To: design team
Subject: kick-off, crop-spraying hexacopter

A specialist maker of spraying equipment wants a battery hexacopter to sell through its farm dealers, 2,000 a year. Its customers are contractors who spray fields that are too wet, steep or small for a tractor. They work from a farm track with a pick-up.

What it must do:
- Carry 30 L of spray, 30 kg.
- Hover full for 0.14 h on one battery, drawing 8.8 kW.
- Have full thrust of at least 1.7 times its full weight, for gusts and quick stops.
- Spray at least 8 L/min at 3 bar over a swath of 6 m, with the spray reaching down into the crop and not only its tops.

Limits:
- Ready to fly with an empty tank, no more than 45 kg, so that two people can lift it.
- Open, no more than 3.3 m over the blade tips. Packed for the road, no more than 1.3 m wide, 1.7 m long and 1.0 m high. One person does the packing by hand, without tools.
- It must survive landings at 2 g with a full tank.
- The body is to be IP65. Everything meets pesticide, liquid fertiliser, mud and a daily wash.

The battery is given, because dealers already stock it: 14 cells, 53.2 V, 30 Ah, 9.7 kg. It is 242 mm wide, 97 mm thick and 300 mm high, with its plug near the top of one broad side.

Between flights one person refills the machine and changes the battery in two minutes, without tools. Contractors change chemicals from field to field, so whatever holds the spray must be easy to empty and rinse completely.

Dealers repair crash damage themselves. They must be able to change an arm, a motor or a propeller with ordinary hand tools.

---

**What the brief asks of each rotor**

I budget 34 kg with the battery and an empty tank. The pieces add up to about 37.6 kg, and wire and hose to 1.3 kg more, so I size for 38.9 + 30 = 68.9 kg.

- Hover: 68.9 / 6 = 11.5 kgf per rotor.
- Full thrust: 22 kgf (216 N) per rotor.
- Landing: 68.9 × 9.81 × 2 / 4 = 338 N per leg.

**Propeller size against the pick-up bed**

Six rotors stand on a circle of 1,014 mm radius, which is also the distance between neighbours. A larger propeller saves power but needs longer arms. Each option keeps 100 mm between blade tips and folds the same way.

| Propeller | Hover power, full | Share of battery for 0.14 h | Open span | Folded width |
|---|---|---|---|---|
| 762 mm | 11.3 kW | 99 % | 2.49 m | narrower |
| **914 mm** | 9.4 kW | 82 % | 2.94 m | 1.15 m |
| 1,033 mm | 8.3 kW | 73 % | 3.30 m | 1.39 m, too wide |

The 914 mm propeller gives 11 kgf at 2,900 rpm and 4 N m. That is 4 × 304 rad/s × 6 = 7.3 kW at the shafts, or 8.8 kW from the battery at 83 % efficiency. Scaled to 68.9 kg it becomes 9.4 kW.

**Tank and battery between two beams**

A tank built into the body would save the guides and the coupling, but it could only be rinsed on the aircraft. I choose a tank that drops between two 30 × 50 mm beams and lifts out past two sprung rollers. Its outlet plugs into a self-closing coupling below. Two caps, one on each shoulder, open 74 mm filler necks.

The battery drops in upright behind the tank, onto a blade socket, and a leaf-spring latch hooks over its plug. Its weight aft works against the liquid's, which lies ahead of the rotors' middle.

**Arms that fold past each other**

Folded flat, the front and rear side arms would cross and collide. The front hinges are therefore rolled 14°, so these arms dip as they swing aft. Where they cross the rear arms they are about 130 mm lower, axis to axis. The nose and tail arms fold across the body.

- **Moment:** 216 N × 0.711 m = 154 N m at the longest arm's fold.
- **Tube:** carbon, 40 × 37 mm. At the socket's mouth, 216 N × 606 mm / 1,683 mm³ = 78 MPa.
- **Lock:** two half pipes close round the tube, and a threaded sleeve wedges them together on a 30 mm cone. Its 8 mm of spare travel takes up 0.6 mm of wear on the diameter. Backing it off takes about 6 turns, after which it slides clear, 32 mm in all.
- **Holding while folding:** disc springs give 13 N m of friction, or 18 N at the longest arm's motor.

**Direct drive**

| Per rotor | Needed | Available |
|---|---|---|
| Torque, hovering full | 4.2 N m | 4 N m rated |
| Torque, full thrust | 8 N m | 8 N m peak |
| Controller current, full thrust | 76 A | 100 A |
| Lift on the bearings | 216 N | about 0.6 kN along the axis, a quarter of the static rating of one 6001 |

Hovering full overloads the motors by 4 %, which stays open until the machine is lighter or they are rated for 4.2 N m. Either way no reducer is needed. Lift runs from the shaft's circlips through the lower 6001 bearing, a spacer and the upper bearing's outer ring to a circlip in the motor base. Each blade pulls with about 0.11 kg × 0.195 m × (429 rad/s)² = 3.9 kN at 4,100 rpm. It turns on an 8 mm shoulder screw held at both ends. The cored nylon eye isn't yet shown to bear this; its fatigue and creep have to be worked out.

**Spray under the side rotors**

Eight nozzles of 1.2 L/min hang in pairs under the four side motors, in the downwash. Two 5 L/min pumps feed them. The outermost nozzles are 1.94 m apart, and the wash must spread the spray from there. A silicone root lets each hanger give when it strikes the crop.

**Skids**

Only the rubber feet touch the ground, 140 mm beyond the legs. An 18 × 1.5 mm skid sees 338 N × 140 mm / 296 mm³ = 160 MPa, against about 240 MPa yield. Braces tie the splayed legs together, which leaves 338 N × 66 mm / 464 mm³ = 48 MPa from the splay in a leg at the brace. If the leg also took all of the skid's bending, that would add 338 N × 140 mm / 464 mm³ = 102 MPa.

**Materials and processes at 2,000 a year**

| Pieces | Material | Process and what it asks |
|---|---|---|
| Housings, arm roots, sleeves, leg sockets, tees, hangers, blades | PA6-GF30 | Injection moulding: draft, ribs, cored thick places; pivots reamed, sleeve threads chased |
| Covers | ASA | Injection moulding; 2.5 mm wall |
| Tank | HDPE | Rotational moulding: 3 mm wall, round edges, loose threads |
| Caps | PP | Injection moulding, thread chased |
| Arm sockets, motor mounts, lids, bases, bells, blade holders | Aluminium A380 | Die casting; fits machined, then painted |
| Beams, legs, skids, tie rod | Aluminium 6061-T6 | Sawn tube, drilled, anodised |
| Braces | Aluminium 6061-T4 | Tube bending |
| Bridges, deck plates | Aluminium 6061-T6 | Laser, flat |
| Battery tray, divider, pump brackets | Aluminium 5052-H32 | Laser and bend; 2 mm inside radius |
| Root caps | Aluminium 6063-T6 | Extrusion, sawn, tapped |
| Motor shafts | Stainless steel 316 | Turning |
| Battery latch | Stainless spring steel 301 | Laser and bend |
| Feet | EPDM | Rubber moulding |
| Gaskets, seals | Foam, EPDM | Die cutting |

Metal tubes in the housings and leg sockets take the M5 bolts' preload. Carbon tubes, stators and magnet rings, controllers, pumps, nozzles, sensors and battery socket are bought.

**Cables and hoses**

The rear board feeds three motors and links to a like board at the nose. Power runs through the right beam, signals through the left. Each arm tube holds two AWG12 leads and a signal pair. Hoses are 12 mm at the pumps, 8 mm to the nose and 6 mm to the nozzles. The last enter the side arms 262 mm from the fold.

**Assembly and repair**

1. Join beams and housings; clamp in the arm roots; add bridges, tray and divider.
2. Fit the landing gear, then the arms with their mounts, harnesses and bench-built motors.
3. Fit hangers, pumps, hoses, boards and the remaining harnesses.
4. Close the covers, drop in the tank, fit the propellers and latch in the battery.

Four M4 screws free a propeller. Six more free a motor together with the controller's lid, and its leads unplug. An arm comes off at its pivot bolt, but the sealant round its harness must be cut and renewed. Its power plug is fitted only after the harness has passed the root, so that must be refitted too.

**Check against the brief**

- **30 L, 30 kg:** to be tested; the tank should hold a little over 30 L.
- **8.8 kW hovering full:** missed, 9.4 kW. The empty machine must lose 2.9 kg net, since 66 kg hovers on 8.8 kW; where is still to be worked out. That leaves nothing to spare, so the 83 % efficiency must be measured.
- **0.14 h hovering full:** to be tested; 9.4 kW × 0.14 h is 82 % of 1,596 Wh. Motors run about 4 % over rated torque until some 3 L are sprayed.
- **Thrust of 1.7 times weight:** to be tested. The rotors give 132 / 68.9 = 1.9 for seconds, but all six motors then draw 456 A, of which 228 A pass the link to the nose; 1.7 times still takes about 380 A. A socket for 300 A and link plugs for 150 A would each be a third short, so the socket is bought to carry 460 A for 10 s as well, and the plugs 230 A. The battery's own plug, fuse and protection circuit must be checked for 456 A, since a cut-out in flight drops the machine.
- **8 L/min at 3 bar:** 3 bar is missed at the front nozzles. The nozzles pass 9.6 L/min at 3 bar, but the pumps' 3.5 bar leaves only 0.5 bar for the hoses and fittings, and the front hoses alone lose about 0.6 bar. They need a wider bore, then a test.
- **6 m swath, driven into the crop:** to be tested.
- **45 kg:** met, about 38.9 kg, though over my own budget.
- **3.3 m open:** met, 2.94 m.
- **1.3 × 1.7 × 1.0 m folded, by hand:** met, about 1.15 × 1.42 × 0.82 m.
- **2 g landing:** to be tested; on four feet the tubes should hold, the nylon joints need drop tests. If two feet take it all, a skid sees 320 MPa and bends, so the skids must be made stronger.
- **IP65 body, chemicals and washing:** to be tested. The controller trays on the arms are drained, not sealed. The beams open into both housings through 15 mm grommets, and their bolt holes and catches outside have no seals yet; one or the other must be closed first.
- **Given battery:** met.
- **Two-minute turnround:** to be tested.
- **Emptying and rinsing:** to be tested; the tank lifts out, but pumps and hoses can only be flushed in place.
- **Dealer repair:** met for propellers and motors; missed for an arm, which also needs sealant and its power plug refitted. Its harness needs a watertight plug pair outboard of the seal, where the folded hinge lets in the wash; room for that has to be worked out.

The weakest casting is the arm socket. I estimate 140 MPa in one corner at full thrust, against 160 MPa yield, so it is tested first. That is too little margin for a casting that carries a rotor: the corner must be thickened until it sees 160 / 1.5 = 107 MPa, which adds weight. The model below has none of the changes I still ask for, and the excess weight, arm sockets, arm harness plugs, arm fuses, front hoses, skids, beam seals, blade eyes and the battery's check at 456 A hold up its release. The arms have no fuses of their own; each needs one at its board that passes 76 A for seconds but blows before a shorted AWG12 lead burns.

design.py (build123d, millimetres) builds the pieces and their assembly, and ends with product, the parts list, where each made piece names the folder of its shop programs. Its other words: bodies: what moves as one, the first standing still; joins: how the copies of a body hold; joints: a tree, each at 0 in the pose drawn; stops: copies that meet at the end of a range; followers: pushed along until they touch; order: each copy with the way it comes from, and how far; show: about six seconds of the product at work; limbs: a latch, tab or flap that bends as part of its piece; carries: the load of its use; yearly: how many are made in a year; spec: the ratings, loads, sizes and flows of such a product; drives: what moves each axis; tools: tool points with their payload; balances: it walks, flies, swims or balances; harnesses: wires and cables with their ends, holds and runs, cut to length; tolerances: datums, sizes and fits that matter, by piece. Part 1 of 4:

FILE: design.py
"""Six-rotor crop sprayer with a 30 L drop-in tank, folding arms and folding propellers."""
import math
from functools import cache

from build123d import *


# Layout. Body pieces have their origin amid the rotors, in the plane of the arm axes; the nose is toward -y.
MOTOR_CIRCLE = 1014
ARM_HEIGHT = 595
SWEEP = 11  # side arms, off the cross direction
DIP = 14  # roll of the front side hinges, so that these arms fold under the rear ones
END_ARM, FRONT_ARM, REAR_ARM = 479, 711, 640  # from the fold to the motor
# Per arm: bearing of the motor, heading of the tube, length, roll of the hinge, turning sense from above.
ARMS = {1: (-90, -90, END_ARM, 0, -1), 2: (-30, -SWEEP, FRONT_ARM, -DIP, 1), 3: (30, SWEEP, REAR_ARM, 180, -1),
        4: (90, 90, END_ARM, 0, 1), 5: (150, 180 - SWEEP, REAR_ARM, 0, -1), 6: (210, 180 + SWEEP, FRONT_ARM, 180 + DIP, 1)}
FRONT_ARMS, REAR_ARMS, SPRAY_ARMS, ANTENNA_ARMS = (6, 1, 2), (3, 4, 5), (2, 3, 5, 6), (3, 5)
SIDES = (1, -1)
DRAFT, RIB_DRAFT, BORE_DRAFT, DIE_DRAFT = 1, 0.6, 0.5, 2
CLEAR = {3: 3.4, 4: 4.5, 5: 5.5, 6: 6.6}  # clearance holes

# Side beams
BEAM_X, BEAM_W, BEAM_H, BEAM_WALL, BEAM_END = 143, 30, 50, 2, 275
FLOOR, WALL, RIM = -33, 3, 28  # the housings' floor, on which the beams lie
BELLY, BEAM_TOP = FLOOR - WALL, FLOOR + BEAM_H
BOLT_X = 149  # off centre, to leave a cable way in the beam
LEG_Y, LEG_BOLT = 200, 32
END_BOLT_Y, TRAY_BOLT_Y, KEEPER_BOLTS_Y = 262, 130, (-92, 35)
CRUSH_TUBE, CRUSH_HOLE, LIMITER = (7, 0.8), 7.1, (8, 1.3)  # outside and wall; limiters take a bolt's preload past the nylon
LIMITER_HOLE, SEAL_M4, SEAL_M5 = LIMITER[0] + 0.1, (4.3, 9, 1), (5.3, 15, 1.2)  # sealing washers: bore, outside, thickness
KEEPER_RIVET, CATCH_RIVET, RIVET_PLAY = 4.8, 3.2, 0.1
WAY_X, WAY_Z, WAY_D, BEAM_GROMMET_T = 139.5, -3, 15, 5  # the cables' way out of the beams
LEG_BOLTS_Y = (LEG_Y - LEG_BOLT, LEG_Y + LEG_BOLT)

# Housings: the right half of each rim, and what stands on the floor
BAY = 218
FRONT_RIM = [(64, -502), (143, -443), (163, -432), (163, -BAY)]
REAR_RIM = [(163, BAY), (163, 290), (226, 335), (209, 425), (64, 502)]
LEDGE_X, FRONT_LEDGE, REAR_LEDGE = (BEAM_X - BEAM_W / 2, BEAM_X + BEAM_W / 2), 158, 114
NOTCH_DRAFT, NOTCH_PLAY = 2.1, 0.15
RIB, RIB_TOP, RIB_X, RIBS_Y = 2.4, -24, 50, (315, 372, 425)
TOWER_D, TOWER_TOP = 11, 21
DECK_TOWERS = [(105, 236), (105, 272)]
COVER_TOWERS = {-1: [(85, 462)], 1: [(85, 462), (160, 432), (160, 308)]}  # at the nose and at the tail
SADDLES, SADDLE_BOLT, SADDLE_GAP = (-50, -88), 31.5, 0.5  # along the arm from its fold
CRADLE, SADDLE_TOWER, NIP = (*SADDLES, -69, -78.5, -97.5), 13.6, 0.3  # the bolts draw each cap down by NIP, onto its limiters
ROOT_PORT, WALL_AT = 49.8, {END_ARM: -35, FRONT_ARM: -19.6, REAR_ARM: -35}  # the middle of the wall, from the fold
METER_Y, SENSOR_Y, SENSOR_BOLT, PORT_D = 340, 400, 25, 10
FRONT_TEE, TEE_BOLT, METER_PORT_X = (0, -302), 8, 18
DRAINS, AERIALS = [(25, -240), (25, 240)], [(62, -400), (-62, -400)]
GROMMETS = [(72, 340), (-72, 340), (110, 345), (-110, 345), (100, 400)]  # pumps, antennas, tank switch
STATUS_LAMP = (-100, 400)
ROOT_SEAL = (47.4, 55, 3)  # a lip that is stretched over the root

# Bridges: the right half of each outline and of its windows, with y from the middle outward
BRIDGE_T, BRIDGE_SCREW_X, BRIDGE_SLOT = 3, -69, (-102.8, 47)
BRIDGE_TOP = BEAM_TOP + BRIDGE_T
TIE_X, TIE_Y, TIE_SLOT = 100, 293, (7, 3)
BRIDGE_FOOT = [(74, 311), (128, 274), (128, 225), (158, 225), (158, 272), (134, 302)]
FRONT_BRIDGE, FRONT_WINDOW = [(54, 330), *BRIDGE_FOOT, (131, 323), (116, 398), (64, 414), (38, 478)], [(44, 349), (44, 380)]
REAR_BRIDGE = [(48, 384), (104, 372), (104, 340), *BRIDGE_FOOT, (134, 318), (200, 329), (186, 411), (68, 422), (38, 478)]

# Covers: the right half of each plan, and three points on each facet
COVER_WALL, COVER_DRAFT, RIM_FOAM, GASKET = 2.5, 1.5, 3, 2
SEAL = RIM + 0.7 * RIM_FOAM  # the sealing rib squeezes the gasket by 30 %
FRONT_PLAN = [(68, -513), (148, -453), (219, -415), (227, -350), (176, -156), (138, -201), (80, -217)]
FRONT_SKIRT, FRONT_EAVE = -24, 29.4
SLEEVE_WAY, SLEEVE_WAY_X = 64, (30, 50)  # the eave clears the side arms' lock sleeves over their whole take-up
FRONT_FACETS = [((0, -215, 91), (84, -215, 91), (66, -478, 66)), ((0, -476, 68), (66, -476, 68), (66, -509, 42)),
                ((90, -215, 87), (72, -478, 63), (223, -372, 41)), ((96, -215, 87), (223, -372, 38), (170, -190, 47)),
                ((70, -509, 38), (72, -478, 63), (147, -451, 48)), ((147, -452, 43), (218, -412, 31), (147, -438, 53))]
SPINE_FACETS = [((0, -215, 95), (72, -215, 95), (57, -478, 70)), ((0, -478, 70), (57, -478, 70), (57, -511, 44)), ((72, -215, 95), (57, -478, 70), (72, -478, 61))]
REAR_PLAN = [(171, 114), (171, 283), (236, 330), (217, 432), (68, 513)]
REAR_SKIRT, REAR_EAVE, REAR_TOP = -20, 14, 58
REAR_FACETS = [((0, 200, REAR_TOP), (90, 200, REAR_TOP), (0, 300, REAR_TOP)), ((236, 330, 31), (217, 432, 31), (197, 330, REAR_TOP)),
               ((217, 432, 36), (68, 513, 36), (68, 484, REAR_TOP))]
HUMP_PLAN, HUMP_TOP, HUMP_SLOPE = [(122, 285), (122, 400), (58, 482)], 76, 45
ARCH = 27
WELL_D, KNOB_WELL_D, COVER_HOLE, STANDOFF = 10, 19, 5.2, 50

# Tank
TANK_WALL, TANK_EDGE, TANK_SEAM = 3, 8, -55  # the seam runs through all three necks
TANK_TOP, TANK_SEAT, TANK_BOTTOM = 190, 22, -298
TANK_UPPER = [(171, TANK_SEAT), (171, 130.5), (86, TANK_TOP)]
TANK_LOWER = [(104, TANK_BOTTOM), (124, -268), (124, 0)]
TANK_WAIST = [(113, -70), (113, 60)]  # the catches reach into it
UPPER_Y, LOWER_Y, WAIST_Y = (-207, 108), (-150, 100), (-139, 89)
UPPER_FACETS = [((102, -207, 0), (135, -197, 0), (102, -207, 99)), ((135, -197, 0), (171, -153, 0), (135, -197, 99)),
                ((0, -207, 172), (50, -207, 172), (0, -176, TANK_TOP)), ((171, 96, 0), (159, 108, 0), (171, 96, 99)), ((96, -168, 183), (162, -150, 137), (68, -207, 172))]
SPINE, SPINE_PROUD = [(72, 36), (72, 150), (56, 164)], 7  # the raised band that carries the front cover's spine on up the tank
LOWER_FACETS = [((0, -150, -232), (50, -150, -232), (0, -112, TANK_BOTTOM)), ((0, 100, -258), (50, 100, -258), (0, 58, TANK_BOTTOM)),
                ((104, -150, 0), (124, -114, 0), (104, -150, 99)), ((104, 100, 0), (124, 56, 0), (104, 100, 99))]
WAIST_FACETS = [((93, -139, 0), (113, -103, 0), (93, -139, 99)), ((93, 89, 0), (113, 45, 0), (93, 89, 99))]
PANEL_DEEP, SIDE_PANEL = 6, [(-25, 48), (125, 44), (125, 112), (-48, 106)]  # y and z
TOP_PANEL = [(42, 5), (50, 125)]
DIMPLE_X, DIMPLE_Z, DIMPLE, DIMPLE_BACK = 68, -250, 24, -126
SHOULDER, NECK_AT, NECK_D, NECK_H, NECK_BORE, NECK_PITCH = 35, (127, 161.3), 92, 26, 74, 6
THREAD_DEEP, THREAD_LAND, THREAD_FLANK, THREAD_START, THREAD_PLAY = 3, 1.9, 15, 13, 0.6  # the play takes up the scatter of the neck
OUTLET_D, OUTLET_H, OUTLET_BORE = 50, 16, 30
SPIGOT_D, COUPLING_Z, COUPLING_BOLT = 22, (-346, -320), 12
CAP_D, CAP_H, CAP_WALL, CAP_RIBS, VENT_D = 112, 22, 2.5, 24, 12
CAP_NUT_WALL, THREAD_GROOVE, RUN_OUT = 1.8, 2.5, 7
CAP_SEAT = 0.7 * RIM_FOAM  # the cap squeezes its sponge gasket by 30 %
PAD, PAD_Y, KEEPER_T = (14, 170, 8), -35, 3
CATCH_Z, CATCH_D, CATCH_BOLT, CATCH_FLANGE = 4, 19, 16, 1.5
ROLLER, ROLLER_OUT, ROLLER_TRAVEL = (14, 10), 3, 7  # its axis stands ROLLER_OUT off the beam

# Battery bay
BATTERY = (242, 97, 300)
BATTERY_Y, BATTERY_TOP, PLUG_Z, PLUG_Y = 165, 125, 75, 243
SHEET, BEND_R = 2, 2
TRAY_HALF, TRAY_W, TRAY_PAD = 122, 90, 4
TRAY_FLOOR = BATTERY_TOP - BATTERY[2] - TRAY_PAD
DIVIDER_Y, DIVIDER_Z, DIVIDER_TAB = 114, (-70, 96), 138
GUIDES_X, GUIDE_Y = (-90, -30, 30, 90), 214  # ribs that keep the battery off its contacts
DECK, DECK_Y, DECK_T = (228, 100), 276, 3
DECK_TOP = TOWER_TOP + DECK_T
SOCKET, SOCKET_Y, SOCKET_BOLT, SOCKET_GAP, CONTACTS_X = (90, 46), 249, 52, 1.5, (-24, -12, 12, 24)
TERMINAL_Y, TERMINAL_Z, LUG_T = 238, 41, 2
NOSE_BACK, NOSE_TOP = PLUG_Y + 17, BATTERY_TOP - 3
WAVE = (8.4, 16, 0.5, 1)  # curved spring washer: bore, outside, strip, fitted height
LATCH_Y, LATCH_T, LATCH_W, LATCH_R, LATCH_BOLT, LATCH_BOLT_Z = 263.5, 0.8, 30, 3.2, 8, 66
HOOK, RAMP, RAMP_ANGLE, LATCH_BACK = 13, 30, 55, 8
BOARD, BOARD_Y, BOARD_Z = (180, 70, 2), 260, -22
BOARD_HOLES = [(x, y) for x in (-83, 83) for y in (-28, 28)] + [(-24, -28), (24, -28)]
INLET_PADS, LINK_PADS, MOTOR_PLUGS_X = [(-12, 17), (12, 17)], [(-70, 7), (-70, -7)], (-48, 0, 48)
INLET_HOLE, LINK_HOLE = 8.5, 5.5  # for AWG 2 and AWG 6
PUMP_X, PUMP_Z, PUMP_FOOT, PUMP_FEET = 32, -328, 29, [(y, z) for y in (-32, 32) for z in (32, 72)]
BRACKET_BOLTS = [(14, BATTERY_Y - 28), (14, BATTERY_Y + 28)]
BRACKETS_X = [side * PUMP_X - PUMP_FOOT for side in SIDES]  # both pumps face the same way, inlet forward
TRAY_BOLTS = [(at + x, y) for at in BRACKETS_X for x, y in BRACKET_BOLTS]

# Arm hinge. x runs out along the arm from the fold, y toward the pivot.
TUBE_D, TUBE_BORE, HINGE_D, SLEEVE_PITCH = 40, 37, 48, 3
PIVOT_Y, PIVOT_D, LUG_R, LUG_Z, LUG_END, FOLD = 32, 8.1, 12, (20.5, 25.7), 30, 85
# Disc springs press the lugs on the knuckle with 2.6 kN: 13 N m of friction, which holds the arm wherever it is let go.
FRICTION_WASHER, PIVOT_WASHER, DISC_PAIR = (8.4, 20, 1), (8.4, 24, 2), (8.2, 18, 2, 0.15)  # bore, outside, thickness, cone as fitted
ROOT_X = (-102, -13, 77)  # inner end, end of the full pipe, end of the half pipe
ROOT_BORE = [(ROOT_X[0], 19.6), (ROOT_X[1] + 1, 18.7)]  # x and radius
ROOT_GROMMET, ROOT_GROMMET_X, POTTING = (9.6, 39.6, 6), -78, (20, 6)
BOND = 0.2  # play on the diameter of bonded seats
SOCKET_X = (4, 78, 105)  # start of the half pipe, start and end of the full pipe
HEEL, KNUCKLE_R, TUBE_KEY = (4.5, 17.5), 9.5, (6, 5)  # the key, long and wide, sets the tube's roll
ROOT_CAP_X, ROOT_CAP_T, ROOT_CAP_WALL, ROOT_CAP_CROWN = (-99, -42), 10, 4.5, 31
ROOT_CAP_Z = BEAM_TOP - ROOT_CAP_T
KEY_X, KEY_HOLE = {0: -94, DIP: -86, 180 - DIP: -86}, 5.1  # by the hinge's roll, which the retaining screw sets
SLEEVE_X, SLEEVE_D, SLEEVE_RIBS = (46, 106), 58, 12
SLEEVE_NUT = 40  # where the sleeve's thread begins
WEDGE, TAKE_UP = 1.15, 8  # rise of the cone on which the sleeve draws the split shut, and its spare travel, good for 0.6 on the diameter
CONE_R = HINGE_D / 2 + 0.2  # its small end, which passes over the thread's crests
CONE_END = (SLEEVE_X[0] - TAKE_UP, CONE_R + WEDGE * (1 + TAKE_UP / (ROOT_X[2] - 1 - SLEEVE_X[0])))
RING_X, RING_D = (138, 180), 50
TUBE_START, TUBE_END, HOSE_HOLE_X, HOSE_HOLE, WIRE_HOLE_X, WIRE_HOLE = 8, 41, 262, (30, 12), -8, 20
LINER_X, LINER_WALL, LINER_HOLE = (-48, 32), 2, 18
CLOCK_X, CLOCK_Y, CLOCK_HOLE = -34, 25, 4.1  # a screw through the mount into the tube sets the motor upright

# Drive unit. The origin is on the tube's axis under the motor, x outward.
BARREL_X, BARREL_R, SLIT = (-48, 39), 23.5, 3
PINCH_X, PINCH_Z, PINCH_W, KEEL, KEEL_HALF = (-41, -27, 16, 31), -29, 7, -38, 21
TRAY_X, MOUNT_W, MOUNT_Z, MOUNT_R, DIE_WALL = (-96, 45), 62, (21, 43), 14, 2.5
BASE_BOLTS, LID_BOLTS = [(x, y) for x in (-15, 15) for y in (-28.5, 28.5)], [(-72, -25), (-72, 25)]
EAR_D, BASE_BOSS_Z = 8.6, 54
WELL_Y, WELL_W, WELL_Z = 16.5, 9, 15  # cored beside the barrel
MOUNT_DRAINS, MOUNT_DRAIN_D = [(-84, y) for y in (-18, 18)], 5
BASE_Z, HUMP_X, HUMP_W, HUMP_Z = 46, (-94, -57), 38, 60
PHASE_X, PHASE_HOLE = -27, 12.5
MOTOR_D, DISH_Z, TOWER_OD, TOWER_Z = 104, 55, 36, 81
BEARING, BEARING_SEAT = (12, 28, 8), 27.99  # 6001 in an M7 bore
BEARINGS_Z, CLIP_GROOVE, SHAFT_GROOVE = (50, 69), (29.4, 1.3), (11.5, 1.1)  # DIN 472 and DIN 471 grooves
STATOR_D, STATOR_Z, SLOTS, POLES = 96, (60, 76), 36, 42
RING_Z, YOKE_BORE = (57, 80), 101
BELL_Z, BELL_BOSS, BELL_VENTS = (85, 90, 99), 36, 6  # shoulder, underside and top of the boss
HUB_Z, HUB_D, PRELOAD = 80.5, 19, (12.2, 17, 0.3, 1)  # foot of the bell's hub; the bearings' spring washer, as WAVE
SHAFT_Z, SHAFT_COLLAR = (47.2, 102), 16
PROP_BOLT_R, BELL_CLIP_Z, BELL_RECESS = 12.5, 97.4, 19
ESC, ESC_X = (58, 46, 17), 10

# Propeller, 36 x 11 inches: 11 kgf at 2900 rpm and 4 N m, 22 kgf at 4100 rpm and 8 N m
BLADE_PIVOT, BLADE_BOLT, EYE_R, EYE_T, WASHER, HOLDER_T, BLADE_FOLD = 48, 8, 17, 12, 1.6, 4.4, 92
HOLDER_GAP, BUSH_D = EYE_T + 2 * WASHER + WAVE[3], 12
# From the pivot: leading and trailing edge, thickness, angle, thickness at the edges.
BLADE_ROWS = [(12, 16.2, -16.2, 11.2, 0, 10), (22, 16.2, -16.6, 10.6, 2, 8), (40, 17.6, -21, 9.2, 9, 3), (65, 22, -38, 7, 16, 1.2), (100, 25, -51, 5.6, 17, 1),
              (125, 25, -51, 5.3, 15, 0.9), (150, 24, -48, 5, 13, 0.9), (185, 22.6, -43.6, 4.6, 11, 0.9),
              (220, 21, -39, 4.2, 9.5, 0.9), (300, 17, -29, 3.4, 7.5, 0.9), (360, 13.5, -21, 2.8, 6.5, 0.9), (395, 11, -16, 2.3, 6, 0.9), (409, 6, -11, 1.8, 6, 0.9)]  # blunt edges
CORE_SLOT, CORE_SKIN, CORE_R, CORE_Y, CORE_END = 3, 3.8, 11.7, 3.9, 92  # slots core the thick root out from below
SHANK = 15  # the straight flanks that the holder stops
CAMBER, CONING = 0.045, 1
AIRFOIL = [(0.06, 0.55), (0.16, 0.87), (0.32, 1), (0.55, 0.82), (0.8, 0.42)]  # share of the chord, share of the thickness

# Nozzle hanger, in the drive unit's frame
ADAPTER_D, ADAPTER_T, ADAPTER_BOLT, ADAPTER_END = 46, 3.5, 17, -63
FLEX_Z, FLEX_D, STEM_TOP = (-50, -84), 28, -71
STEM_D, BRANCH_D, HANGER_WALL = 22, 20, 2.5
HANGER_LIP, HANGER_EARS, Y_HUB, Y_BARB, Y_REACH = 11, (7, 3), 9, 5.2, 15  # flats of a fitting's neck; left and right screw bosses
HOSE_BORES, TIE_MOUNT = {6: 4, 8: 5.5, 12: 8}, (-69, 32)
CROTCH, ELBOW_Z, NOZZLE_Z, NOZZLES_X = -225, -264, -292, (-197, 93)

# Landing gear
TRACK, SPLAY, FOOT_D, FOOT_L, SKID_HALF = 640, 17, 42, 44, 352
LEG_D, SKID_D, ROD_D, GEAR_WALL = 22, 18, 12, 1.5
SKID_Z = FOOT_D / 2 - ARM_HEIGHT
BRACE_Z, BRACE_KNEE, BRACE_R = -375, 200, 60
TEE_WALL, TEE_GAP, TEE_BOSS = 3, 0.5, 7
TEE_PIN, TEE_PIN_BOSS = 48, LEG_D / 2 + TEE_WALL + 0.5  # cross bolts pin each skid tee to its leg and its skid
LEG_BORE = 22.25
LEG_SOCKET_D, LEG_SOCKET_L, LEG_SEAT, LEG_PIN, LEG_FLANGE = 27.5, 46, 8, 34, (44, 80, 4.5)
LEG_RUN = (BELLY - SKID_Z) / math.cos(math.radians(SPLAY))
BRACE_RISE = (TRACK / 2 - BRACE_KNEE) * math.cos(math.radians(SPLAY)) - (BRACE_Z - SKID_Z) * math.sin(math.radians(SPLAY))

UP = (Align.CENTER, Align.CENTER, Align.MIN)
DOWN = (Align.CENTER, Align.CENTER, Align.MAX)


def tan(degrees):
    return math.tan(math.radians(degrees))


def whole(half):
    """A symmetric outline, anticlockwise, from its right half."""
    return [*half, *[(-x, y) for x, y in reversed(half)]]


def box_outline(x0, x1, y0, y1):
    (x0, x1), (y0, y1) = sorted((x0, x1)), sorted((y0, y1))
    return [(x0, y0), (x1, y0), (x1, y1), (x0, y1)]


def shrunk(outline, by):
    """An anticlockwise outline with each side moved inward."""
    corners = []
    for a, b, c in zip(outline[-1:] + outline[:-1], outline, outline[1:] + outline[:1]):
        m, n = (Vector(p[1] - q[1], q[0] - p[0]).normalized() for p, q in ((a, b), (b, c)))
        corners.append(tuple(Vector(b) + (m + n) * (by / (1 + m.dot(n))))[:2])
    return corners


def prism(outline, start, end, lean=DRAFT, inset=0, on=Plane.XY):
    """A block with this outline at start, whose sides lean in toward end."""
    with BuildPart(mode=Mode.PRIVATE) as block:
        with BuildSketch(Plane.XY.offset(start)):
            Polygon(*shrunk(outline, inset), align=None)
        rise = Vector(0, 0, end - start)
        extrude(amount=rise.length, dir=rise.normalized())
        draft([face for face in block.faces() if abs(face.normal_at().Z) < 0.5], Plane((0, 0, start), z_dir=rise), lean)
    return on.location * block.part


def post(d, start, end, draft=DRAFT, on=Plane.XY):
    """A round boss or core pin, d across at its free end."""
    with BuildPart(mode=Mode.PRIVATE) as boss:
        with BuildSketch(Plane.XZ):
            Polygon((0, start), (d / 2 + abs(end - start) * tan(draft), start), (d / 2, end), (0, end), align=None)
        revolve(axis=Axis.Z)
    return on.location * boss.part


def turned(profile, on=Plane.XY):
    """A body of revolution from (radius, height) corners."""
    with BuildPart(mode=Mode.PRIVATE) as body:
        with BuildSketch(Plane.XZ):
            Polygon(*profile, align=None)
        revolve(axis=Axis.Z)
    return on.location * body.part


def pipe(d, bore, start, end, on=Plane.XY):
    return turned([(bore / 2, start), (d / 2, start), (d / 2, end), (bore / 2, end)], on)


def facet_planes(facets, inside):
    """The planes of these facets and of their mirror images, facing away from a point inside."""
    planes = []
    for facet in facets:
        for side in (1, -1):
            a, b, c = (Vector(side * x, y, z) for x, y, z in facet)
            normal = (b - a).cross(c - a).normalized()
            if side == 1 or abs(normal.X) > 1e-6:
                planes.append(Plane(a, z_dir=normal if normal.dot(a - Vector(inside)) > 0 else -normal))
    return planes


def tip(k):
    """The drive unit's frame on arm k."""
    bearing, heading = ARMS[k][:2]
    return Rot(0, 0, bearing) * Pos(MOTOR_CIRCLE, 0, 0) * Rot(0, 0, heading - bearing)


def saddle(k):
    """The level frame at the fold of arm k."""
    return tip(k) * Pos(-ARMS[k][2], 0, 0)


def both_sides(places, end=1):
    return [(side * x, end * y) for x, y in places for side in (1, -1)]


# Body

def root_port(k, reach=7):
    """The hole in a housing's wall for the root of arm k, cored square to the body."""
    heading = ARMS[k][1]
    wall = saddle(k) * Pos(WALL_AT[ARMS[k][2]], 0, 0) * Rot(0, 0, 90 * round(heading / 90) - heading)
    return wall * post(ROOT_PORT, -7, reach, 0, Plane.YZ)


def wall_inside(k):
    """The inner face of the housing's wall round the root of arm k, z inward."""
    corners = [Vector(p) for p in shrunk(whole(FRONT_RIM if k in FRONT_ARMS else REAR_RIM), WALL + RIM * tan(DRAFT))]
    near, out = (saddle(k) * Pos(WALL_AT[ARMS[k][2]], 0, 0)).position, Plane(saddle(k)).x_dir
    a, b = min(zip(corners, corners[1:] + corners[:1]), key=lambda ends: Edge.make_line(*ends).distance_to(near))
    inward = (b - a).normalized().rotate(Axis.Z, 90)
    middle = near + out * (((a - near).dot(inward) + ROOT_SEAL[2] / 2) / out.dot(inward))
    return Plane(middle - inward * ROOT_SEAL[2] / 2, z_dir=inward + Vector(0, 0, tan(DRAFT))).location


def beam_notch(side, end):
    """The notch in a housing's inner wall that a beam drops into."""
    return prism(box_outline(side * LEDGE_X[0], side * LEDGE_X[1], 0, end * (BAY + 5)), FLOOR, RIM, -NOTCH_DRAFT, -NOTCH_PLAY)


def housing(rim, end, arms, ledge, screws, ports, guides=()):
    """A ribbed tub that takes the two beams and three arm roots. end: -1 at the nose, 1 at the tail."""
    outline = whole(rim)
    with BuildPart(mode=Mode.PRIVATE) as ribs:
        for x in (-RIB_X, RIB_X):
            add(prism(box_outline(x - RIB / 2, x + RIB / 2, end * BAY, end * 520), FLOOR - 1, RIB_TOP, RIB_DRAFT))
        for y, reach in zip(RIBS_Y, (240, (saddle(arms[0]) * Pos(SADDLES[0], 0)).position.X, 240)):
            add(prism(box_outline(-reach, reach, end * y - RIB / 2, end * y + RIB / 2), FLOOR - 1, RIB_TOP - 1, RIB_DRAFT))
        for side in (1, -1):  # inner cheek of the beam's seat
            cheek = BEAM_X - BEAM_W / 2 - 0.2
            add(prism(box_outline(side * cheek, side * (cheek - WALL), end * BAY, end * BEAM_END), FLOOR - 1, 0, RIB_DRAFT))
        for k in arms:
            with Locations(saddle(k)):
                for x in CRADLE:
                    add(prism(box_outline(x - 2, x + 2, -SADDLE_BOLT, SADDLE_BOLT), FLOOR - 1, -2, RIB_DRAFT))
                for y in (-SADDLE_BOLT, SADDLE_BOLT):
                    add(prism(box_outline(min(CRADLE) - 1, 0, y - WALL / 2, y + WALL / 2), FLOOR - 1, ROOT_CAP_Z - 3, RIB_DRAFT))
                with Locations(*[(x, y) for x in SADDLES for y in (-SADDLE_BOLT, SADDLE_BOLT)]):
                    add(post(SADDLE_TOWER, FLOOR - 1, ROOT_CAP_Z - SADDLE_GAP))
        add(prism(outline, RIM, BELLY, inset=WALL / 2), mode=Mode.INTERSECT)
    towers = both_sides([*DECK_TOWERS, *COVER_TOWERS[end]], end)
    feet = [(x, end * (BOARD_Y - y)) for x, y in BOARD_HOLES]
    with BuildPart() as tub:
        add(prism(outline, RIM, BELLY))
        add(prism(outline, RIM, FLOOR, inset=WALL), mode=Mode.SUBTRACT)
        add(ribs.part)
        for side in (1, -1):  # ledges under the beams, for the legs
            add(prism(box_outline(side * LEDGE_X[0], side * LEDGE_X[1], end * ledge, end * (BAY + WALL)), FLOOR, BELLY))
        for x in guides:
            add(prism(box_outline(x - RIB / 2 - 0.4, x + RIB / 2 + 0.4, GUIDE_Y, BAY + 2), RIM, FLOOR + 10, RIB_DRAFT))
        with Locations(*towers):
            add(post(TOWER_D, FLOOR - 1, TOWER_TOP))
            add(post(5.5, BELLY, TOWER_TOP - 13), mode=Mode.SUBTRACT)
            add(post(5, TOWER_TOP, TOWER_TOP - 10.5, 0), mode=Mode.SUBTRACT)  # for M4 heat-set inserts
        with Locations(*feet):
            add(post(7, FLOOR - 1, BOARD_Z))
            add(post(2.3, BOARD_Z, FLOOR, 0), mode=Mode.SUBTRACT)
        for k in arms:
            add(root_port(k), mode=Mode.SUBTRACT)
            with Locations(saddle(k)):
                add(post(HINGE_D, ROOT_X[0], ROOT_CAP_X[1], 0, Plane.YZ), mode=Mode.SUBTRACT)
                with Locations(*[(x, y) for x in SADDLES for y in (-SADDLE_BOLT, SADDLE_BOLT)]):
                    add(post(LIMITER_HOLE, ROOT_CAP_Z, BELLY, RIB_DRAFT), mode=Mode.SUBTRACT)
        add([beam_notch(side, end) for side in SIDES], mode=Mode.SUBTRACT)
        with Locations(*both_sides([(BOLT_X, y) for y in (TRAY_BOLT_Y, *LEG_BOLTS_Y, END_BOLT_Y) if y > ledge], end)):
            Hole(LIMITER_HOLE / 2)
        with Locations(*screws):
            Hole(CLEAR[3] / 2)
        with Locations(*ports):
            Hole(PORT_D / 2)
    return tub.part


def pair(at, half):
    return [(at[0] - half, at[1]), (at[0] + half, at[1])]


FRONT_SCREWS = pair((0, -SENSOR_Y), SENSOR_BOLT) + pair(FRONT_TEE, TEE_BOLT)
REAR_SCREWS = pair((0, SENSOR_Y), SENSOR_BOLT) + pair((0, METER_Y), SENSOR_BOLT)


def make_front_housing():
    return housing(FRONT_RIM, -1, FRONT_ARMS, FRONT_LEDGE, FRONT_SCREWS, [(0, -SENSOR_Y), DRAINS[0], *AERIALS])


def make_rear_housing():
    return housing(REAR_RIM, 1, REAR_ARMS, REAR_LEDGE, REAR_SCREWS, [(0, SENSOR_Y), (0, METER_Y), STATUS_LAMP, DRAINS[1], *GROMMETS], GUIDES_X)


BEAM_HOLES_Y = [TRAY_BOLT_Y, *[end * y for y in (*LEG_BOLTS_Y, END_BOLT_Y) for end in SIDES]]
CATCH_HOLES = [(TANK_SEAM + y, CATCH_Z - FLOOR - BEAM_H / 2, CATCH_RIVET + RIVET_PLAY if y else CATCH_D) for y in (-CATCH_BOLT, 0, CATCH_BOLT)]


def side_beam(side):
    x = side * (BOLT_X - BEAM_X)
    with BuildPart() as beam:
        with BuildSketch(Plane.XZ):
            Rectangle(BEAM_W, BEAM_H)
            Rectangle(BEAM_W - 2 * BEAM_WALL, BEAM_H - 2 * BEAM_WALL, mode=Mode.SUBTRACT)
        extrude(amount=BEAM_END, both=True)
        with Locations(*[(x, y) for y in BEAM_HOLES_Y]):
            Hole(CLEAR[5] / 2)
            Cylinder(CRUSH_HOLE / 2, BEAM_H, align=UP, mode=Mode.SUBTRACT)
        with Locations(*[(x, y) for y in KEEPER_BOLTS_Y]):
            Cylinder((KEEPER_RIVET + RIVET_PLAY) / 2, BEAM_H, align=DOWN, mode=Mode.SUBTRACT)
        with BuildSketch(Plane.YZ):
            for y, z, d in CATCH_HOLES:
                with Locations((y, z)):
                    Circle(d / 2)
        extrude(amount=-side * BEAM_W, mode=Mode.SUBTRACT)
    return beam.part


def make_right_beam():
    return side_beam(1)


def make_left_beam():
    return side_beam(-1)


def make_beam_grommet():
    """Pressed into a beam's end; it keeps the cable off the sawn edges."""
    with BuildPart() as plug:
        with BuildSketch():
            RectangleRounded(BEAM_W - 2 * BEAM_WALL + 0.6, BEAM_H - 2 * BEAM_WALL + 0.6, 1)
            with Locations((WAY_X - BEAM_X, WAY_Z - FLOOR - BEAM_H / 2)):
                Circle(WAY_D / 2, mode=Mode.SUBTRACT)
        extrude(amount=BEAM_GROMMET_T / 2, both=True)
    return plug.part


def bridge(outline, windows, end, arms):
    """Ties three root caps to each other and to the beams. The arms' moments push on it and pull on the housing's floor."""
    def placed(corners):
        return [(end * x, end * y) for x, y in corners]
    with BuildPart() as plate:
        with BuildSketch() as plan:
            Polygon(*placed(whole(outline)), align=None)
            for window in windows:
                Polygon(*placed(window), align=None, mode=Mode.SUBTRACT)
            with Locations(*[saddle(k) * Pos(BRIDGE_SLOT[0], 0) for k in arms]):
                Rectangle(90, BRIDGE_SLOT[1], align=(Align.MIN, Align.CENTER), mode=Mode.SUBTRACT)
            fillet(plan.vertices(), 6)
            with Locations(*[saddle(k) * Pos(x, side * SADDLE_BOLT) for k in arms for x in (BRIDGE_SCREW_X, SADDLES[1]) for side in SIDES],
                           *both_sides([(BOLT_X, LEG_BOLTS_Y[1]), (BOLT_X, END_BOLT_Y)], end)):
                Circle(CLEAR[5] / 2 + 0.25, mode=Mode.SUBTRACT)
            with Locations(*both_sides([(TIE_X, TIE_Y + 9)], end)):
                SlotOverall(*TIE_SLOT, mode=Mode.SUBTRACT)
            with Locations(*pair((0, end * SENSOR_Y), SENSOR_BOLT)):  # the key reaches the sensor's screws
                Circle(4, mode=Mode.SUBTRACT)
        extrude(amount=BRIDGE_T)
    return plate.part


def make_front_bridge():
    return bridge(FRONT_BRIDGE, [whole(FRONT_WINDOW)], -1, FRONT_ARMS)


def make_rear_bridge():
    return bridge(REAR_BRIDGE, [], 1, REAR_ARMS)


def make_crush_tube():
    """Drops through a beam's top wall, so that the bolt cannot dent the beam."""
    return tube(*CRUSH_TUBE, 0, BEAM_H - BEAM_WALL)


def make_saddle_limiter():
    return tube(*LIMITER, 0, ROOT_CAP_Z - NIP - BELLY)


def make_floor_limiter():
    return tube(*LIMITER, 0, WALL)


def make_leg_limiter():
    return tube(*LIMITER, 0, WALL + LEG_FLANGE[2])


def lid_form(plan, skirt, facets, inside, inset):
    """The faceted body of a cover, inset from its skin."""
    with BuildPart(mode=Mode.PRIVATE) as form:
        add(prism(whole(plan), skirt, 110, COVER_DRAFT, inset))
        for plane in facet_planes(facets, inside):
            split(bisect_by=plane.offset(-inset), keep=Keep.BOTTOM)
    return form.part


@cache
def front_form(inset):
    plan = FRONT_PLAN if not inset else [*FRONT_PLAN[:4], (2 * FRONT_PLAN[4][0] - FRONT_PLAN[3][0], 2 * FRONT_PLAN[4][1] - FRONT_PLAN[3][1])]  # open toward the tank
    with BuildPart(mode=Mode.PRIVATE) as form:
        for facets in (FRONT_FACETS, SPINE_FACETS + FRONT_FACETS[4:5]):
            add(lid_form(plan, FRONT_SKIRT, facets, (0, -350, 0), inset))
    return form.part


@cache
def rear_form(inset):
    plan = REAR_PLAN if not inset else [(REAR_PLAN[0][0], 100), *REAR_PLAN[1:]]
    with BuildPart(mode=Mode.PRIVATE) as form:
        add(lid_form(plan, REAR_SKIRT, REAR_FACETS, (0, 350, 0), inset))
        add(prism(whole(HUMP_PLAN), REAR_TOP - 4, HUMP_TOP - inset, HUMP_SLOPE, inset / math.cos(math.radians(HUMP_SLOPE))))
    return form.part


def sealing_rib(rim, form):
    """The wall that hangs from a cover onto the gasket."""
    with BuildPart(mode=Mode.PRIVATE) as rib:
        add(prism(whole(rim), SEAL, 110, -RIB_DRAFT, 0.8))
        add(prism(whole(rim), SEAL, 110, RIB_DRAFT, WALL - 0.5), mode=Mode.SUBTRACT)
        add(form, mode=Mode.INTERSECT)
    return rib.part


def arch(k):
    """The notch in a cover's skirt that drops over the root of arm k."""
    with BuildPart(mode=Mode.PRIVATE) as notch:
        with BuildSketch(Plane.YZ.offset(-31)):
            Circle(ARCH)
            Polygon((-ARCH - 2, -40), (ARCH + 2, -40), (ARCH - 0.1, 2), (0.1 - ARCH, 2), align=None)
        extrude(amount=20)
    return saddle(k) * notch.part


# Screw wells of the covers: place, underside, bore.
FRONT_WELLS = [(p, DECK_TOP + STANDOFF, KNOB_WELL_D) for p in both_sides(DECK_TOWERS[:1], -1)] + [(p, TOWER_TOP, WELL_D) for p in both_sides(COVER_TOWERS[-1], -1)]
REAR_WELLS = [(p, DECK_TOP, WELL_D) for p in both_sides(DECK_TOWERS[:1])] + [(p, TOWER_TOP, WELL_D) for p in both_sides(COVER_TOWERS[1])]


def cover(form, rim, wells, arms):
    with BuildPart(mode=Mode.PRIVATE) as cups:
        for place, seat, bore in wells:
            with Locations(place):
                add(post(bore + 2 * COVER_WALL, 110, seat))
        add(form(1), mode=Mode.INTERSECT)
    with BuildPart(mode=Mode.PRIVATE) as shell:
        add(form(0))
        add(form(COVER_WALL), mode=Mode.SUBTRACT)
        add(sealing_rib(rim, form(1)))
        add(cups.part)
        for place, seat, bore in wells:
            with Locations(place):
                add(post(bore, 110, seat + COVER_WALL), mode=Mode.SUBTRACT)
                Hole(COVER_HOLE / 2)
        for k in arms:
            add(arch(k), mode=Mode.SUBTRACT)
    return shell.part


def relief(*corners):
    """What is cut away under a cover's raised edge, as seen from the side."""
    with BuildPart(mode=Mode.PRIVATE) as cut:
        with BuildSketch(Plane.YZ):
            Polygon(*corners, align=None)
        extrude(amount=300, both=True)
    return cut.part


def front_relief():
    with BuildPart(mode=Mode.PRIVATE) as cut:
        add(relief((-414, -40), (-100, -40), (-100, FRONT_EAVE), (-410, FRONT_EAVE)))  # the side arms fold under the roof
        with Locations(saddle(2), saddle(6)):
            add(post(SLEEVE_WAY, *SLEEVE_WAY_X, 0, Plane.YZ))
    return cut.part


def rear_relief():
    return relief((80, -40), (290, -40), (255, REAR_EAVE), (80, REAR_EAVE))  # the skirt rises beside the battery


def make_front_cover():
    with BuildPart() as lid:
        add(cover(front_form, FRONT_RIM, FRONT_WELLS, [1]))
        add(front_relief(), mode=Mode.SUBTRACT)
    return lid.part


def make_rear_cover():
    with BuildPart() as lid:
        add(cover(rear_form, REAR_RIM, REAR_WELLS, REAR_ARMS))
        add(rear_relief(), mode=Mode.SUBTRACT)
        with BuildSketch(Plane.XY.offset(REAR_TOP)):  # battery well, and the socket with its latch
            Polygon(*box_outline(-TRAY_HALF - 4, TRAY_HALF + 4, 90, BAY - 1), align=None)
            with Locations((0, SOCKET_Y)):
                RectangleRounded(SOCKET[0] + 2, SOCKET[1] + 2, 6)
        extrude(amount=-2 * COVER_WALL, mode=Mode.SUBTRACT)
    return lid.part


def gasket(rim):
    with BuildPart() as seal:
        with BuildSketch():
            Polygon(*shrunk(whole(rim), -0.5), align=None)
            Polygon(*shrunk(whole(rim), WALL + 0.5), align=None, mode=Mode.SUBTRACT)
        extrude(amount=RIM_FOAM)
    return seal.part


def make_front_gasket():
    return gasket(FRONT_RIM)


def make_rear_gasket():
    return gasket(REAR_RIM)


def make_beam_sealant():
    """Gunned into the notch round each beam, and struck off level with the rim."""
    foot = BEAM_W / 2 + NOTCH_PLAY
    with BuildPart() as bead:
        with BuildSketch(Plane.XZ):
            Polygon(*whole([(foot, FLOOR), (foot + (RIM - FLOOR) * tan(NOTCH_DRAFT), RIM)]), align=None)
            Polygon(*box_outline(-BEAM_W / 2, BEAM_W / 2, BELLY, BEAM_TOP), align=None, mode=Mode.SUBTRACT)
        extrude(amount=WALL / 2 + 0.5, both=True)
    return bead.part


def make_socket_seal():
    """Under the rear cover; its lip is stretched over the battery socket."""
    with BuildPart() as seal:
        with BuildSketch() as plan:
            Polygon(*box_outline(-SOCKET_BOLT, SOCKET_BOLT, BAY + WALL + 0.5, SOCKET_Y + SOCKET[1] / 2 + 7), align=None)
            fillet(plan.vertices(), 6)
            with Locations((0, SOCKET_Y)):
                RectangleRounded(SOCKET[0] - 1.4, SOCKET[1] - 1.4, 4.3, mode=Mode.SUBTRACT)
        extrude(amount=GASKET)
    return seal.part


def make_deck_plate():
    """Over each board: it carries the avionics at the nose and the battery socket at the tail."""
    with BuildPart() as deck:
        with BuildSketch():
            with Locations((0, DECK_Y)):
                RectangleRounded(*DECK, 8)
            with Locations(*both_sides([*DECK_TOWERS, (SOCKET_BOLT, PLUG_Y)])):
                Circle(CLEAR[4] / 2, mode=Mode.SUBTRACT)
            with Locations((0, PLUG_Y)):
                SlotOverall(60, 22, mode=Mode.SUBTRACT)
            with Locations(*both_sides([(78, 252)])):
                SlotOverall(36, 22, rotation=90, mode=Mode.SUBTRACT)
        extrude(amount=DECK_T)
    return deck.part


def make_distribution_board():
    with BuildPart() as board:
        with BuildSketch():
            RectangleRounded(*BOARD[:2], 3)
            for places, d in ((BOARD_HOLES, 3.2), (INLET_PADS, INLET_HOLE), (LINK_PADS, LINK_HOLE)):
                with Locations(*places):
                    Circle(d / 2, mode=Mode.SUBTRACT)
        extrude(amount=BOARD[2])
    return board.part


def bent_strip(corners, on, width, thick=SHEET, radius=BEND_R):
    """Sheet bent along a middle line, extruded to both sides of the plane."""
    with BuildPart(mode=Mode.PRIVATE) as strip:
        with BuildSketch(on):
            with BuildLine():
                FilletPolyline(*corners, radius=radius + thick / 2)
            trace(line_width=thick)
        extrude(amount=width / 2, both=True)
    return strip.part


ACROSS_BAY = Plane.XZ.offset(-BATTERY_Y)
TRAY_LINE = whole([(TRAY_HALF + SHEET / 2, TRAY_FLOOR - SHEET / 2), (TRAY_HALF + SHEET / 2, BEAM_TOP + SHEET / 2), (BEAM_X + BEAM_W / 2, BEAM_TOP + SHEET / 2)])
TRAY_WINDOW, TRAY_WINDOW_Z, TRAY_WINDOW_Y, TRAY_DRAIN, TRAY_DRAIN_X = (140, 24), -100, 19, (60, 36), 72


def make_battery_tray():
    with BuildPart() as tray:
        add(bent_strip(TRAY_LINE[3:] + TRAY_LINE[:3], ACROSS_BAY, TRAY_W))
        with BuildSketch(Plane.YZ):
            with Locations((BATTERY_Y - TRAY_WINDOW_Y, TRAY_WINDOW_Z), (BATTERY_Y + TRAY_WINDOW_Y, TRAY_WINDOW_Z)):
                SlotOverall(*TRAY_WINDOW, rotation=90)
        extrude(amount=BEAM_X, both=True, mode=Mode.SUBTRACT)
        with BuildSketch(Plane.XY.offset(TRAY_FLOOR)):
            with Locations(*both_sides([(TRAY_DRAIN_X, BATTERY_Y)])):
                RectangleRounded(*TRAY_DRAIN, 8)
        extrude(amount=-SHEET, mode=Mode.SUBTRACT)
        with Locations(*both_sides([(BOLT_X, TRAY_BOLT_Y), (BOLT_X, LEG_BOLTS_Y[0])])):
            Hole(CLEAR[5] / 2)
        with Locations(*TRAY_BOLTS):
            Hole(CLEAR[4] / 2)
    return tray.part


def make_battery_pad():
    with BuildPart() as pad:
        with BuildSketch():
            with Locations((0, BATTERY_Y)):
                RectangleRounded(2 * TRAY_HALF - 10, TRAY_W - 4, 6)
            with Locations(*both_sides([(TRAY_DRAIN_X, BATTERY_Y)])):
                RectangleRounded(*TRAY_DRAIN, 8, mode=Mode.SUBTRACT)
            with Locations(*TRAY_BOLTS):
                Circle(5, mode=Mode.SUBTRACT)
        extrude(amount=TRAY_PAD)
    return pad.part


DIVIDER_FOOT = BEAM_TOP + SHEET
DIVIDER_BEND = DIVIDER_FOOT + SHEET + BEND_R
DIVIDER_EAR = (BEAM_X - 11, BEAM_X + BEAM_W / 2)


def divider_face():
    """The upright part of the divider, in x and z."""
    with BuildSketch(mode=Mode.PRIVATE) as face:
        Polygon(*whole([(TRAY_HALF - 10, DIVIDER_Z[0]), (TRAY_HALF, DIVIDER_Z[0] + 10), (TRAY_HALF, DIVIDER_BEND + 10), (DIVIDER_EAR[0], DIVIDER_BEND + 10),
                        (DIVIDER_EAR[0], DIVIDER_BEND), (DIVIDER_EAR[1], DIVIDER_BEND), (DIVIDER_EAR[1], REAR_TOP - 4), (TRAY_HALF, REAR_TOP - 4),
                        (TRAY_HALF - 20, DIVIDER_Z[1])]), align=None)
        with Locations((0, sum(DIVIDER_Z) / 2)):
            with GridLocations(68, 38, 3, 4):
                SlotOverall(52, 20, mode=Mode.SUBTRACT)
    return face.sketch


def make_divider():
    with BuildPart() as plate:
        extrude(Plane.XZ.offset(-DIVIDER_Y) * divider_face(), amount=SHEET, dir=(0, 1, 0))
        ear = [(DIVIDER_Y + SHEET / 2, DIVIDER_BEND + 1), (DIVIDER_Y + SHEET / 2, DIVIDER_FOOT + SHEET / 2), (DIVIDER_TAB, DIVIDER_FOOT + SHEET / 2)]
        for side in (1, -1):
            add(bent_strip(ear, Plane.YZ.offset(side * sum(DIVIDER_EAR) / 2), DIVIDER_EAR[1] - DIVIDER_EAR[0]))
        with Locations(*both_sides([(BOLT_X, TRAY_BOLT_Y)])):
            Hole(CLEAR[5] / 2)
    return plate.part


BRACKET_LINE, BRACKET_W = [(24, TRAY_FLOOR - 1.5 * SHEET), (0, TRAY_FLOOR - 1.5 * SHEET), (0, PUMP_Z + 22)], 80


def make_pump_bracket():
    with BuildPart() as bracket:
        add(bent_strip(BRACKET_LINE, ACROSS_BAY, BRACKET_W))
        with Locations(*[(x, y, TRAY_FLOOR) for x, y in BRACKET_BOLTS]):
            Hole(CLEAR[4] / 2)
        with BuildSketch(Plane.YZ):
            with Locations(*[(BATTERY_Y + y, PUMP_Z + z) for y, z in PUMP_FEET]):
                Circle(CLEAR[3] / 2)
        extrude(amount=SHEET, both=True, mode=Mode.SUBTRACT)
    return bracket.part


HOOK_Y, HOOK_Z = LATCH_Y + LATCH_T / 2, NOSE_TOP + 0.1 + LATCH_T / 2
LATCH_LINE = [(HOOK_Y, LATCH_BOLT_Z - 6.5), (HOOK_Y, HOOK_Z), (HOOK_Y - HOOK, HOOK_Z), tuple(Vector(HOOK_Y - HOOK, HOOK_Z) + Vector(RAMP, 0).rotate(Axis.Z, RAMP_ANGLE))[:2]]


def make_battery_latch():
    """A leaf spring behind the socket. The battery's plug pushes its ramp aside, its square hook snaps over the plug, and a thumb on the ramp frees it."""
    with BuildPart() as latch:
        add(bent_strip(LATCH_LINE, Plane.YZ, LATCH_W, LATCH_T, LATCH_R))
        with BuildSketch(Plane.XZ.offset(-HOOK_Y)):
            with Locations(*pair((0, LATCH_BOLT_Z), LATCH_BOLT)):  # wide, so that the hook is set down on a seated battery
                Circle(CLEAR[5] / 2)
        extrude(amount=LATCH_T, both=True, mode=Mode.SUBTRACT)
    return latch.part


# Tank

def neck(side):
    return Pos(side * NECK_AT[0], TANK_SEAM, NECK_AT[1]) * Rot(0, side * SHOULDER, 0)


OUTLET = Pos(0, TANK_SEAM, TANK_BOTTOM) * Rot(0, 180, 0)


def neck_thread(crest, root, start, land=THREAD_LAND, half_turns=3):
    """A coarse ridge, rising from start."""
    brow = crest + math.copysign(0.08, root - crest)
    half = land / 2 + abs(brow - root) * tan(THREAD_FLANK)
    with BuildPart(mode=Mode.PRIVATE) as half_turn:
        with BuildSketch(Plane.XZ):
            Polygon((root, -half), (brow, -land / 2), (crest, 0), (brow, land / 2), (root, half), align=None)
        sweep(path=Edge.make_helix(NECK_PITCH, NECK_PITCH / 2, crest), is_frenet=True)
    return [Pos(0, 0, start + n * NECK_PITCH / 2) * Rot(0, 0, 180 * n) * half_turn.part for n in range(half_turns)]


def tank_neck(d, high, inset):
    """d is the size over the thread."""
    core = d / 2 - THREAD_DEEP
    r, top = core - inset, high - inset
    with BuildPart(mode=Mode.PRIVATE) as stub:
        add(turned([(0, -12), (core, -12), (core, -inset - 1.7), (r, 1.3 - inset), (r, top - 0.9), (r - 0.9, top), (0, top)]))
        if not inset:
            add(neck_thread(d / 2, r - 0.2, high - THREAD_START))
    return stub.part


def tank_block(half, span, facets, inset):
    """One faceted storey of the tank, drafted both ways from the seam, with round edges."""
    with BuildPart(mode=Mode.PRIVATE) as block:
        for y in (span[0] + inset, span[1] - inset):
            with BuildPart() as side:
                add(prism(whole(half), -TANK_SEAM, -y, DRAFT, inset, Plane.XZ))
                for plane in facet_planes(facets, (0, TANK_SEAM, (half[0][1] + half[-1][1]) / 2)):
                    split(bisect_by=plane.offset(-inset), keep=Keep.BOTTOM)
                fillet([edge for edge in side.edges() if abs(edge.center().Y - TANK_SEAM) > 0.01], TANK_EDGE - inset)
    return block.part

@cache
def tank_form(inset):
    with BuildPart(mode=Mode.PRIVATE) as form:
        add(tank_block(TANK_UPPER, UPPER_Y, UPPER_FACETS, inset))
        add(prism(whole(SPINE), -UPPER_Y[0] - inset - 1, SPINE_PROUD - UPPER_Y[0] - inset, 45, inset * tan(22.5), Plane.XZ))
        for side in (1, -1):  # sunk panels stiffen the flanks and the top
            flank = TANK_UPPER[0][0]
            add(prism(SIDE_PANEL, side * (flank - PANEL_DEEP - inset), side * (flank + 5), -30, -inset * tan(30), Plane.YZ).rotate(
                Axis((side * flank, TANK_SEAM, 0), (0, 0, 1)), side * DRAFT), mode=Mode.SUBTRACT)
        add(prism(whole(TOP_PANEL), TANK_TOP - PANEL_DEEP - inset, TANK_TOP + 5, -30, -inset * tan(30)).rotate(
            Axis((0, TANK_SEAM, TANK_TOP), (1, 0, 0)), -DRAFT), mode=Mode.SUBTRACT)
        for storey in ((TANK_WAIST, WAIST_Y, WAIST_FACETS), (TANK_LOWER, LOWER_Y, LOWER_FACETS)):
            add(tank_block(*storey, inset))
            if inset:  # the wall runs round each hollow corner
                fillet(form.edges(Select.NEW), inset + 0.2)
        for side in SIDES:
            add(neck(side) * tank_neck(NECK_D, NECK_H, inset))
        add(OUTLET * tank_neck(OUTLET_D, OUTLET_H, inset))
        for x in (-DIMPLE_X, DIMPLE_X):
            with BuildPart(mode=Mode.SUBTRACT) as dimple:
                square = box_outline(x - DIMPLE / 2, x + DIMPLE / 2, DIMPLE_Z - DIMPLE / 2, DIMPLE_Z + DIMPLE / 2)
                add(prism(square, -DIMPLE_BACK - inset, 12 - LOWER_Y[0], -3, -inset, Plane.XZ))
                fillet(dimple.edges(), 3 + inset)
            fillet(form.edges(Select.NEW), 4.5 - inset)
    return form.part


def make_tank():
    with BuildPart() as tank:
        add(tank_form(0))
        add(tank_form(TANK_WALL), mode=Mode.SUBTRACT)
        with Locations(neck(1), neck(-1)):
            Cylinder(NECK_BORE / 2, NECK_H, align=UP, mode=Mode.SUBTRACT)
        with Locations(OUTLET):
            Cylinder(OUTLET_BORE / 2, OUTLET_H, align=UP, mode=Mode.SUBTRACT)
    return tank.part


def make_tank_cap(threaded=True):
    """z = 0 is the face that bears on the gasket, which lies in the thread's run-out."""
    rim, bore = CAP_WALL - CAP_H, NECK_D / 2 + THREAD_PLAY
    with BuildPart() as cap:
        add(post(CAP_D - 1, rim, CAP_WALL))
        fillet(cap.edges().group_by(Axis.Z)[-1], 3)
        with PolarLocations(CAP_D / 2 - 0.5, CAP_RIBS):
            add(post(3.5, rim, -1))
        add(post(CAP_D - 1 - 2 * CAP_WALL, rim, 0), mode=Mode.SUBTRACT)
        add(post(2 * (bore + CAP_NUT_WALL), 0, rim, RIB_DRAFT))
        if threaded:
            add(post(2 * (bore - THREAD_DEEP), rim, 0, 0), mode=Mode.SUBTRACT)
            slack = (THREAD_GROOVE - THREAD_LAND) / 2 + (THREAD_PLAY - 0.1) * tan(THREAD_FLANK)  # it bears on the neck's ridge from below
            add(neck_thread(bore - 0.1, bore - THREAD_DEEP - 0.3, slack - CAP_SEAT - THREAD_START - 2 * NECK_PITCH, THREAD_GROOVE, 8), mode=Mode.SUBTRACT)
            add(post(2 * bore, -RUN_OUT, 0, 0), mode=Mode.SUBTRACT)
        else:
            add(post(2 * (bore - THREAD_DEEP) - 0.4, rim, 0, BORE_DRAFT), mode=Mode.SUBTRACT)
        for side in SIDES:  # grip bar
            add(prism(box_outline(-1, 1, side * VENT_D, side * (CAP_D / 2 - 7)), CAP_WALL - 0.5, CAP_WALL + 3, 3))
        Hole(VENT_D / 2)
    return cap.part


def washer(bore, d, thick):
    with BuildPart() as ring:
        with BuildSketch():
            Circle(d / 2)
            Circle(bore / 2, mode=Mode.SUBTRACT)
        extrude(amount=thick)
    return ring.part


def make_cap_gasket():
    return washer(NECK_BORE + 3.5, NECK_D + 2 * THREAD_PLAY + 0.4, RIM_FOAM)  # closed-cell EPDM sponge


def make_tank_pad():
    with BuildPart() as pad:
        with BuildSketch():
            RectangleRounded(*PAD[:2], 2)
        extrude(amount=PAD[2])
    return pad.part


def make_tank_keeper():
    """Under the beam; it guides the tank by its flank and corners, and lets it lift out."""
    outer = BEAM_X + BEAM_W / 2 + 4
    with BuildPart() as keeper:
        with BuildSketch() as plan:
            Polygon((109, -144), (outer, -144), (outer, 94), (108.4, 94), (123.3, 61), (125, TANK_SEAM), (124.2, -116.6), align=None)
            fillet(plan.vertices().filter_by(lambda v: v.X > 130 or v.X < 115), 3)
            with Locations(*[(BOLT_X, y) for y in KEEPER_BOLTS_Y]):
                Circle(CLEAR[5] / 2, mode=Mode.SUBTRACT)
        extrude(amount=KEEPER_T / 2, both=True)
    return keeper.part


# Landing gear

LEG_AXIS = Plane(Rot(0, 180 - SPLAY, 0))  # z runs down the right legs


def make_leg_socket(drilled=True):
    """The origin is where the leg's axis meets the belly."""
    w, length, t = LEG_FLANGE
    with BuildPart() as socket:
        for depth in (0, t):
            with BuildSketch(Plane.XY.offset(-depth)):
                with Locations((depth * tan(SPLAY) - 3, 0)):
                    RectangleRounded(w - depth / 10, length - depth / 10, 6)
        loft(ruled=True)
        add(post(LEG_SOCKET_D, -6, LEG_SOCKET_L, DRAFT, LEG_AXIS))
        for level, reach, thick in ((-1, 26, 3.6), (LEG_PIN - 8, 13.5, 2.6)):  # gussets fore and aft
            with BuildSketch(LEG_AXIS.offset(level)):
                Rectangle(thick, 2 * reach)
        loft(ruled=True)
        split(bisect_by=Plane.XY, keep=Keep.BOTTOM)
        add(post(LEG_D - 2 * GEAR_WALL, LEG_SOCKET_L, -6, DRAFT, LEG_AXIS), mode=Mode.SUBTRACT)
        if drilled:
            add(turned([(0, LEG_SEAT - LEG_BORE / 2 * tan(31)), (LEG_BORE / 2, LEG_SEAT), (LEG_BORE / 2, LEG_SOCKET_L - 0.5),
                        (LEG_BORE / 2 + 0.5, LEG_SOCKET_L), (0, LEG_SOCKET_L)], LEG_AXIS), mode=Mode.SUBTRACT)
            with Locations(*[(BOLT_X - LEG_TOP_X, y) for y in (-LEG_BOLT, LEG_BOLT)]):
                Hole(LIMITER_HOLE / 2)
            with Locations(LEG_AXIS.location * Pos(0, 0, LEG_PIN) * Rot(90, 0, 0)):
                Hole(CLEAR[4] / 2)
    return socket.part


LEG_TOP_X = TRACK / 2 - (BELLY - SKID_Z) * tan(SPLAY)
LEG_END = round(LEG_RUN - SKID_D / 2 - 0.1, 1)


def make_leg():
    with BuildPart() as leg:
        add(pipe(LEG_D, LEG_D - 2 * GEAR_WALL, LEG_SEAT, LEG_END))
        with Locations(Pos(0, 0, LEG_PIN) * Rot(90, 0, 0)):
            Hole(CLEAR[4] / 2)
        with Locations(Pos(0, 0, LEG_RUN - TEE_PIN) * Rot(0, 90, 0)):
            Hole(CLEAR[3] / 2)
    return leg.part


def tube(d, wall, start, end):
    with BuildPart() as length:
        with BuildSketch(Plane.XY.offset(start)):
            Circle(d / 2)
            Circle(d / 2 - wall, mode=Mode.SUBTRACT)
        extrude(amount=end - start)
    return length.part


def make_skid():
    with BuildPart() as skid:
        add(tube(SKID_D, GEAR_WALL, -SKID_HALF, SKID_HALF))
        with Locations(*[Pos(0, 0, side * LEG_Y) * Rot(0, 90, 0) for side in SIDES]):
            Hole(CLEAR[3] / 2)
    return skid.part


ROD_HALF, ROD_HOLES = LEG_Y - SKID_D / 2 - 0.5, [side * COUPLING_BOLT - TANK_SEAM for side in SIDES]


def make_tie_rod():
    with BuildPart() as rod:
        add(tube(ROD_D, 1, -ROD_HALF, ROD_HALF))
        with Locations(*[Pos(0, 0, z) * Rot(90, 0, 0) for z in ROD_HOLES]):  # for the tank's coupling
            Hole(CLEAR[3] / 2)
    return rod.part


BRACE_END = BRACE_RISE - LEG_D / 2 - 0.5


def make_brace():
    """Level in the middle; its ends rise to meet the legs squarely."""
    end = Vector(BRACE_KNEE, 0) + Vector(BRACE_END, 0).rotate(Axis.Z, SPLAY)
    with BuildPart() as brace:
        with BuildLine(Plane.XZ) as path:
            FilletPolyline((-end.X, end.Y), (-BRACE_KNEE, 0), (BRACE_KNEE, 0), (end.X, end.Y), radius=BRACE_R)
        with BuildSketch(Plane(path.wire() @ 0, z_dir=path.wire() % 0)):
            Circle(SKID_D / 2)
            Circle(SKID_D / 2 - GEAR_WALL, mode=Mode.SUBTRACT)
        sweep(path=path.wire())
    return brace.part


def tee_bolts(run, branch):
    return both_sides([(branch / 2 + 7, run / 2 + 7)])


def tee_half(run, branch, reach, pinned):
    """Half of a split tee: the through tube lies along x, the branch along +y."""
    bolts = tee_bolts(run, branch)
    half = branch / 2 + 12
    with BuildPart() as shell:
        with BuildSketch() as web:
            Polygon((-half + 1, 0), (half - 1, 0), (half - 1, bolts[0][1] + 2), (branch / 2, reach - 2), (-branch / 2, reach - 2), (-half + 1, bolts[0][1] + 2), align=None)
        extrude(amount=TEE_GAP + 2.5)
        lean = run / 2 * tan(2)
        add(turned([(0, -half - lean), (run / 2 + TEE_WALL, -half), (run / 2 + TEE_WALL, half), (0, half + lean)], Plane.YZ))
        add(turned([(0, 0), (min(run, branch) / 2, 0), (branch / 2 + TEE_WALL, 4), (branch / 2 + TEE_WALL, reach), (0, reach + lean)], Plane.ZX))
        with Locations(*bolts):
            add(post(7.5, 0, TEE_BOSS))
            Hole(CLEAR[3] / 2)
        if pinned:
            with Locations((0, 0), (0, TEE_PIN)):
                add(post(7.5, 0, TEE_PIN_BOSS))
                Hole(CLEAR[3] / 2)
        add(post(run, -half - 1, half + 1, 0, Plane.YZ), mode=Mode.SUBTRACT)
        add(turned([(0, 0), (min(run, branch) / 2 - 3, 0), (branch / 2, 6), (branch / 2, reach + 1), (0, reach + 1)], Plane.ZX), mode=Mode.SUBTRACT)
        split(bisect_by=Plane.XY.offset(TEE_GAP))
    return shell.part
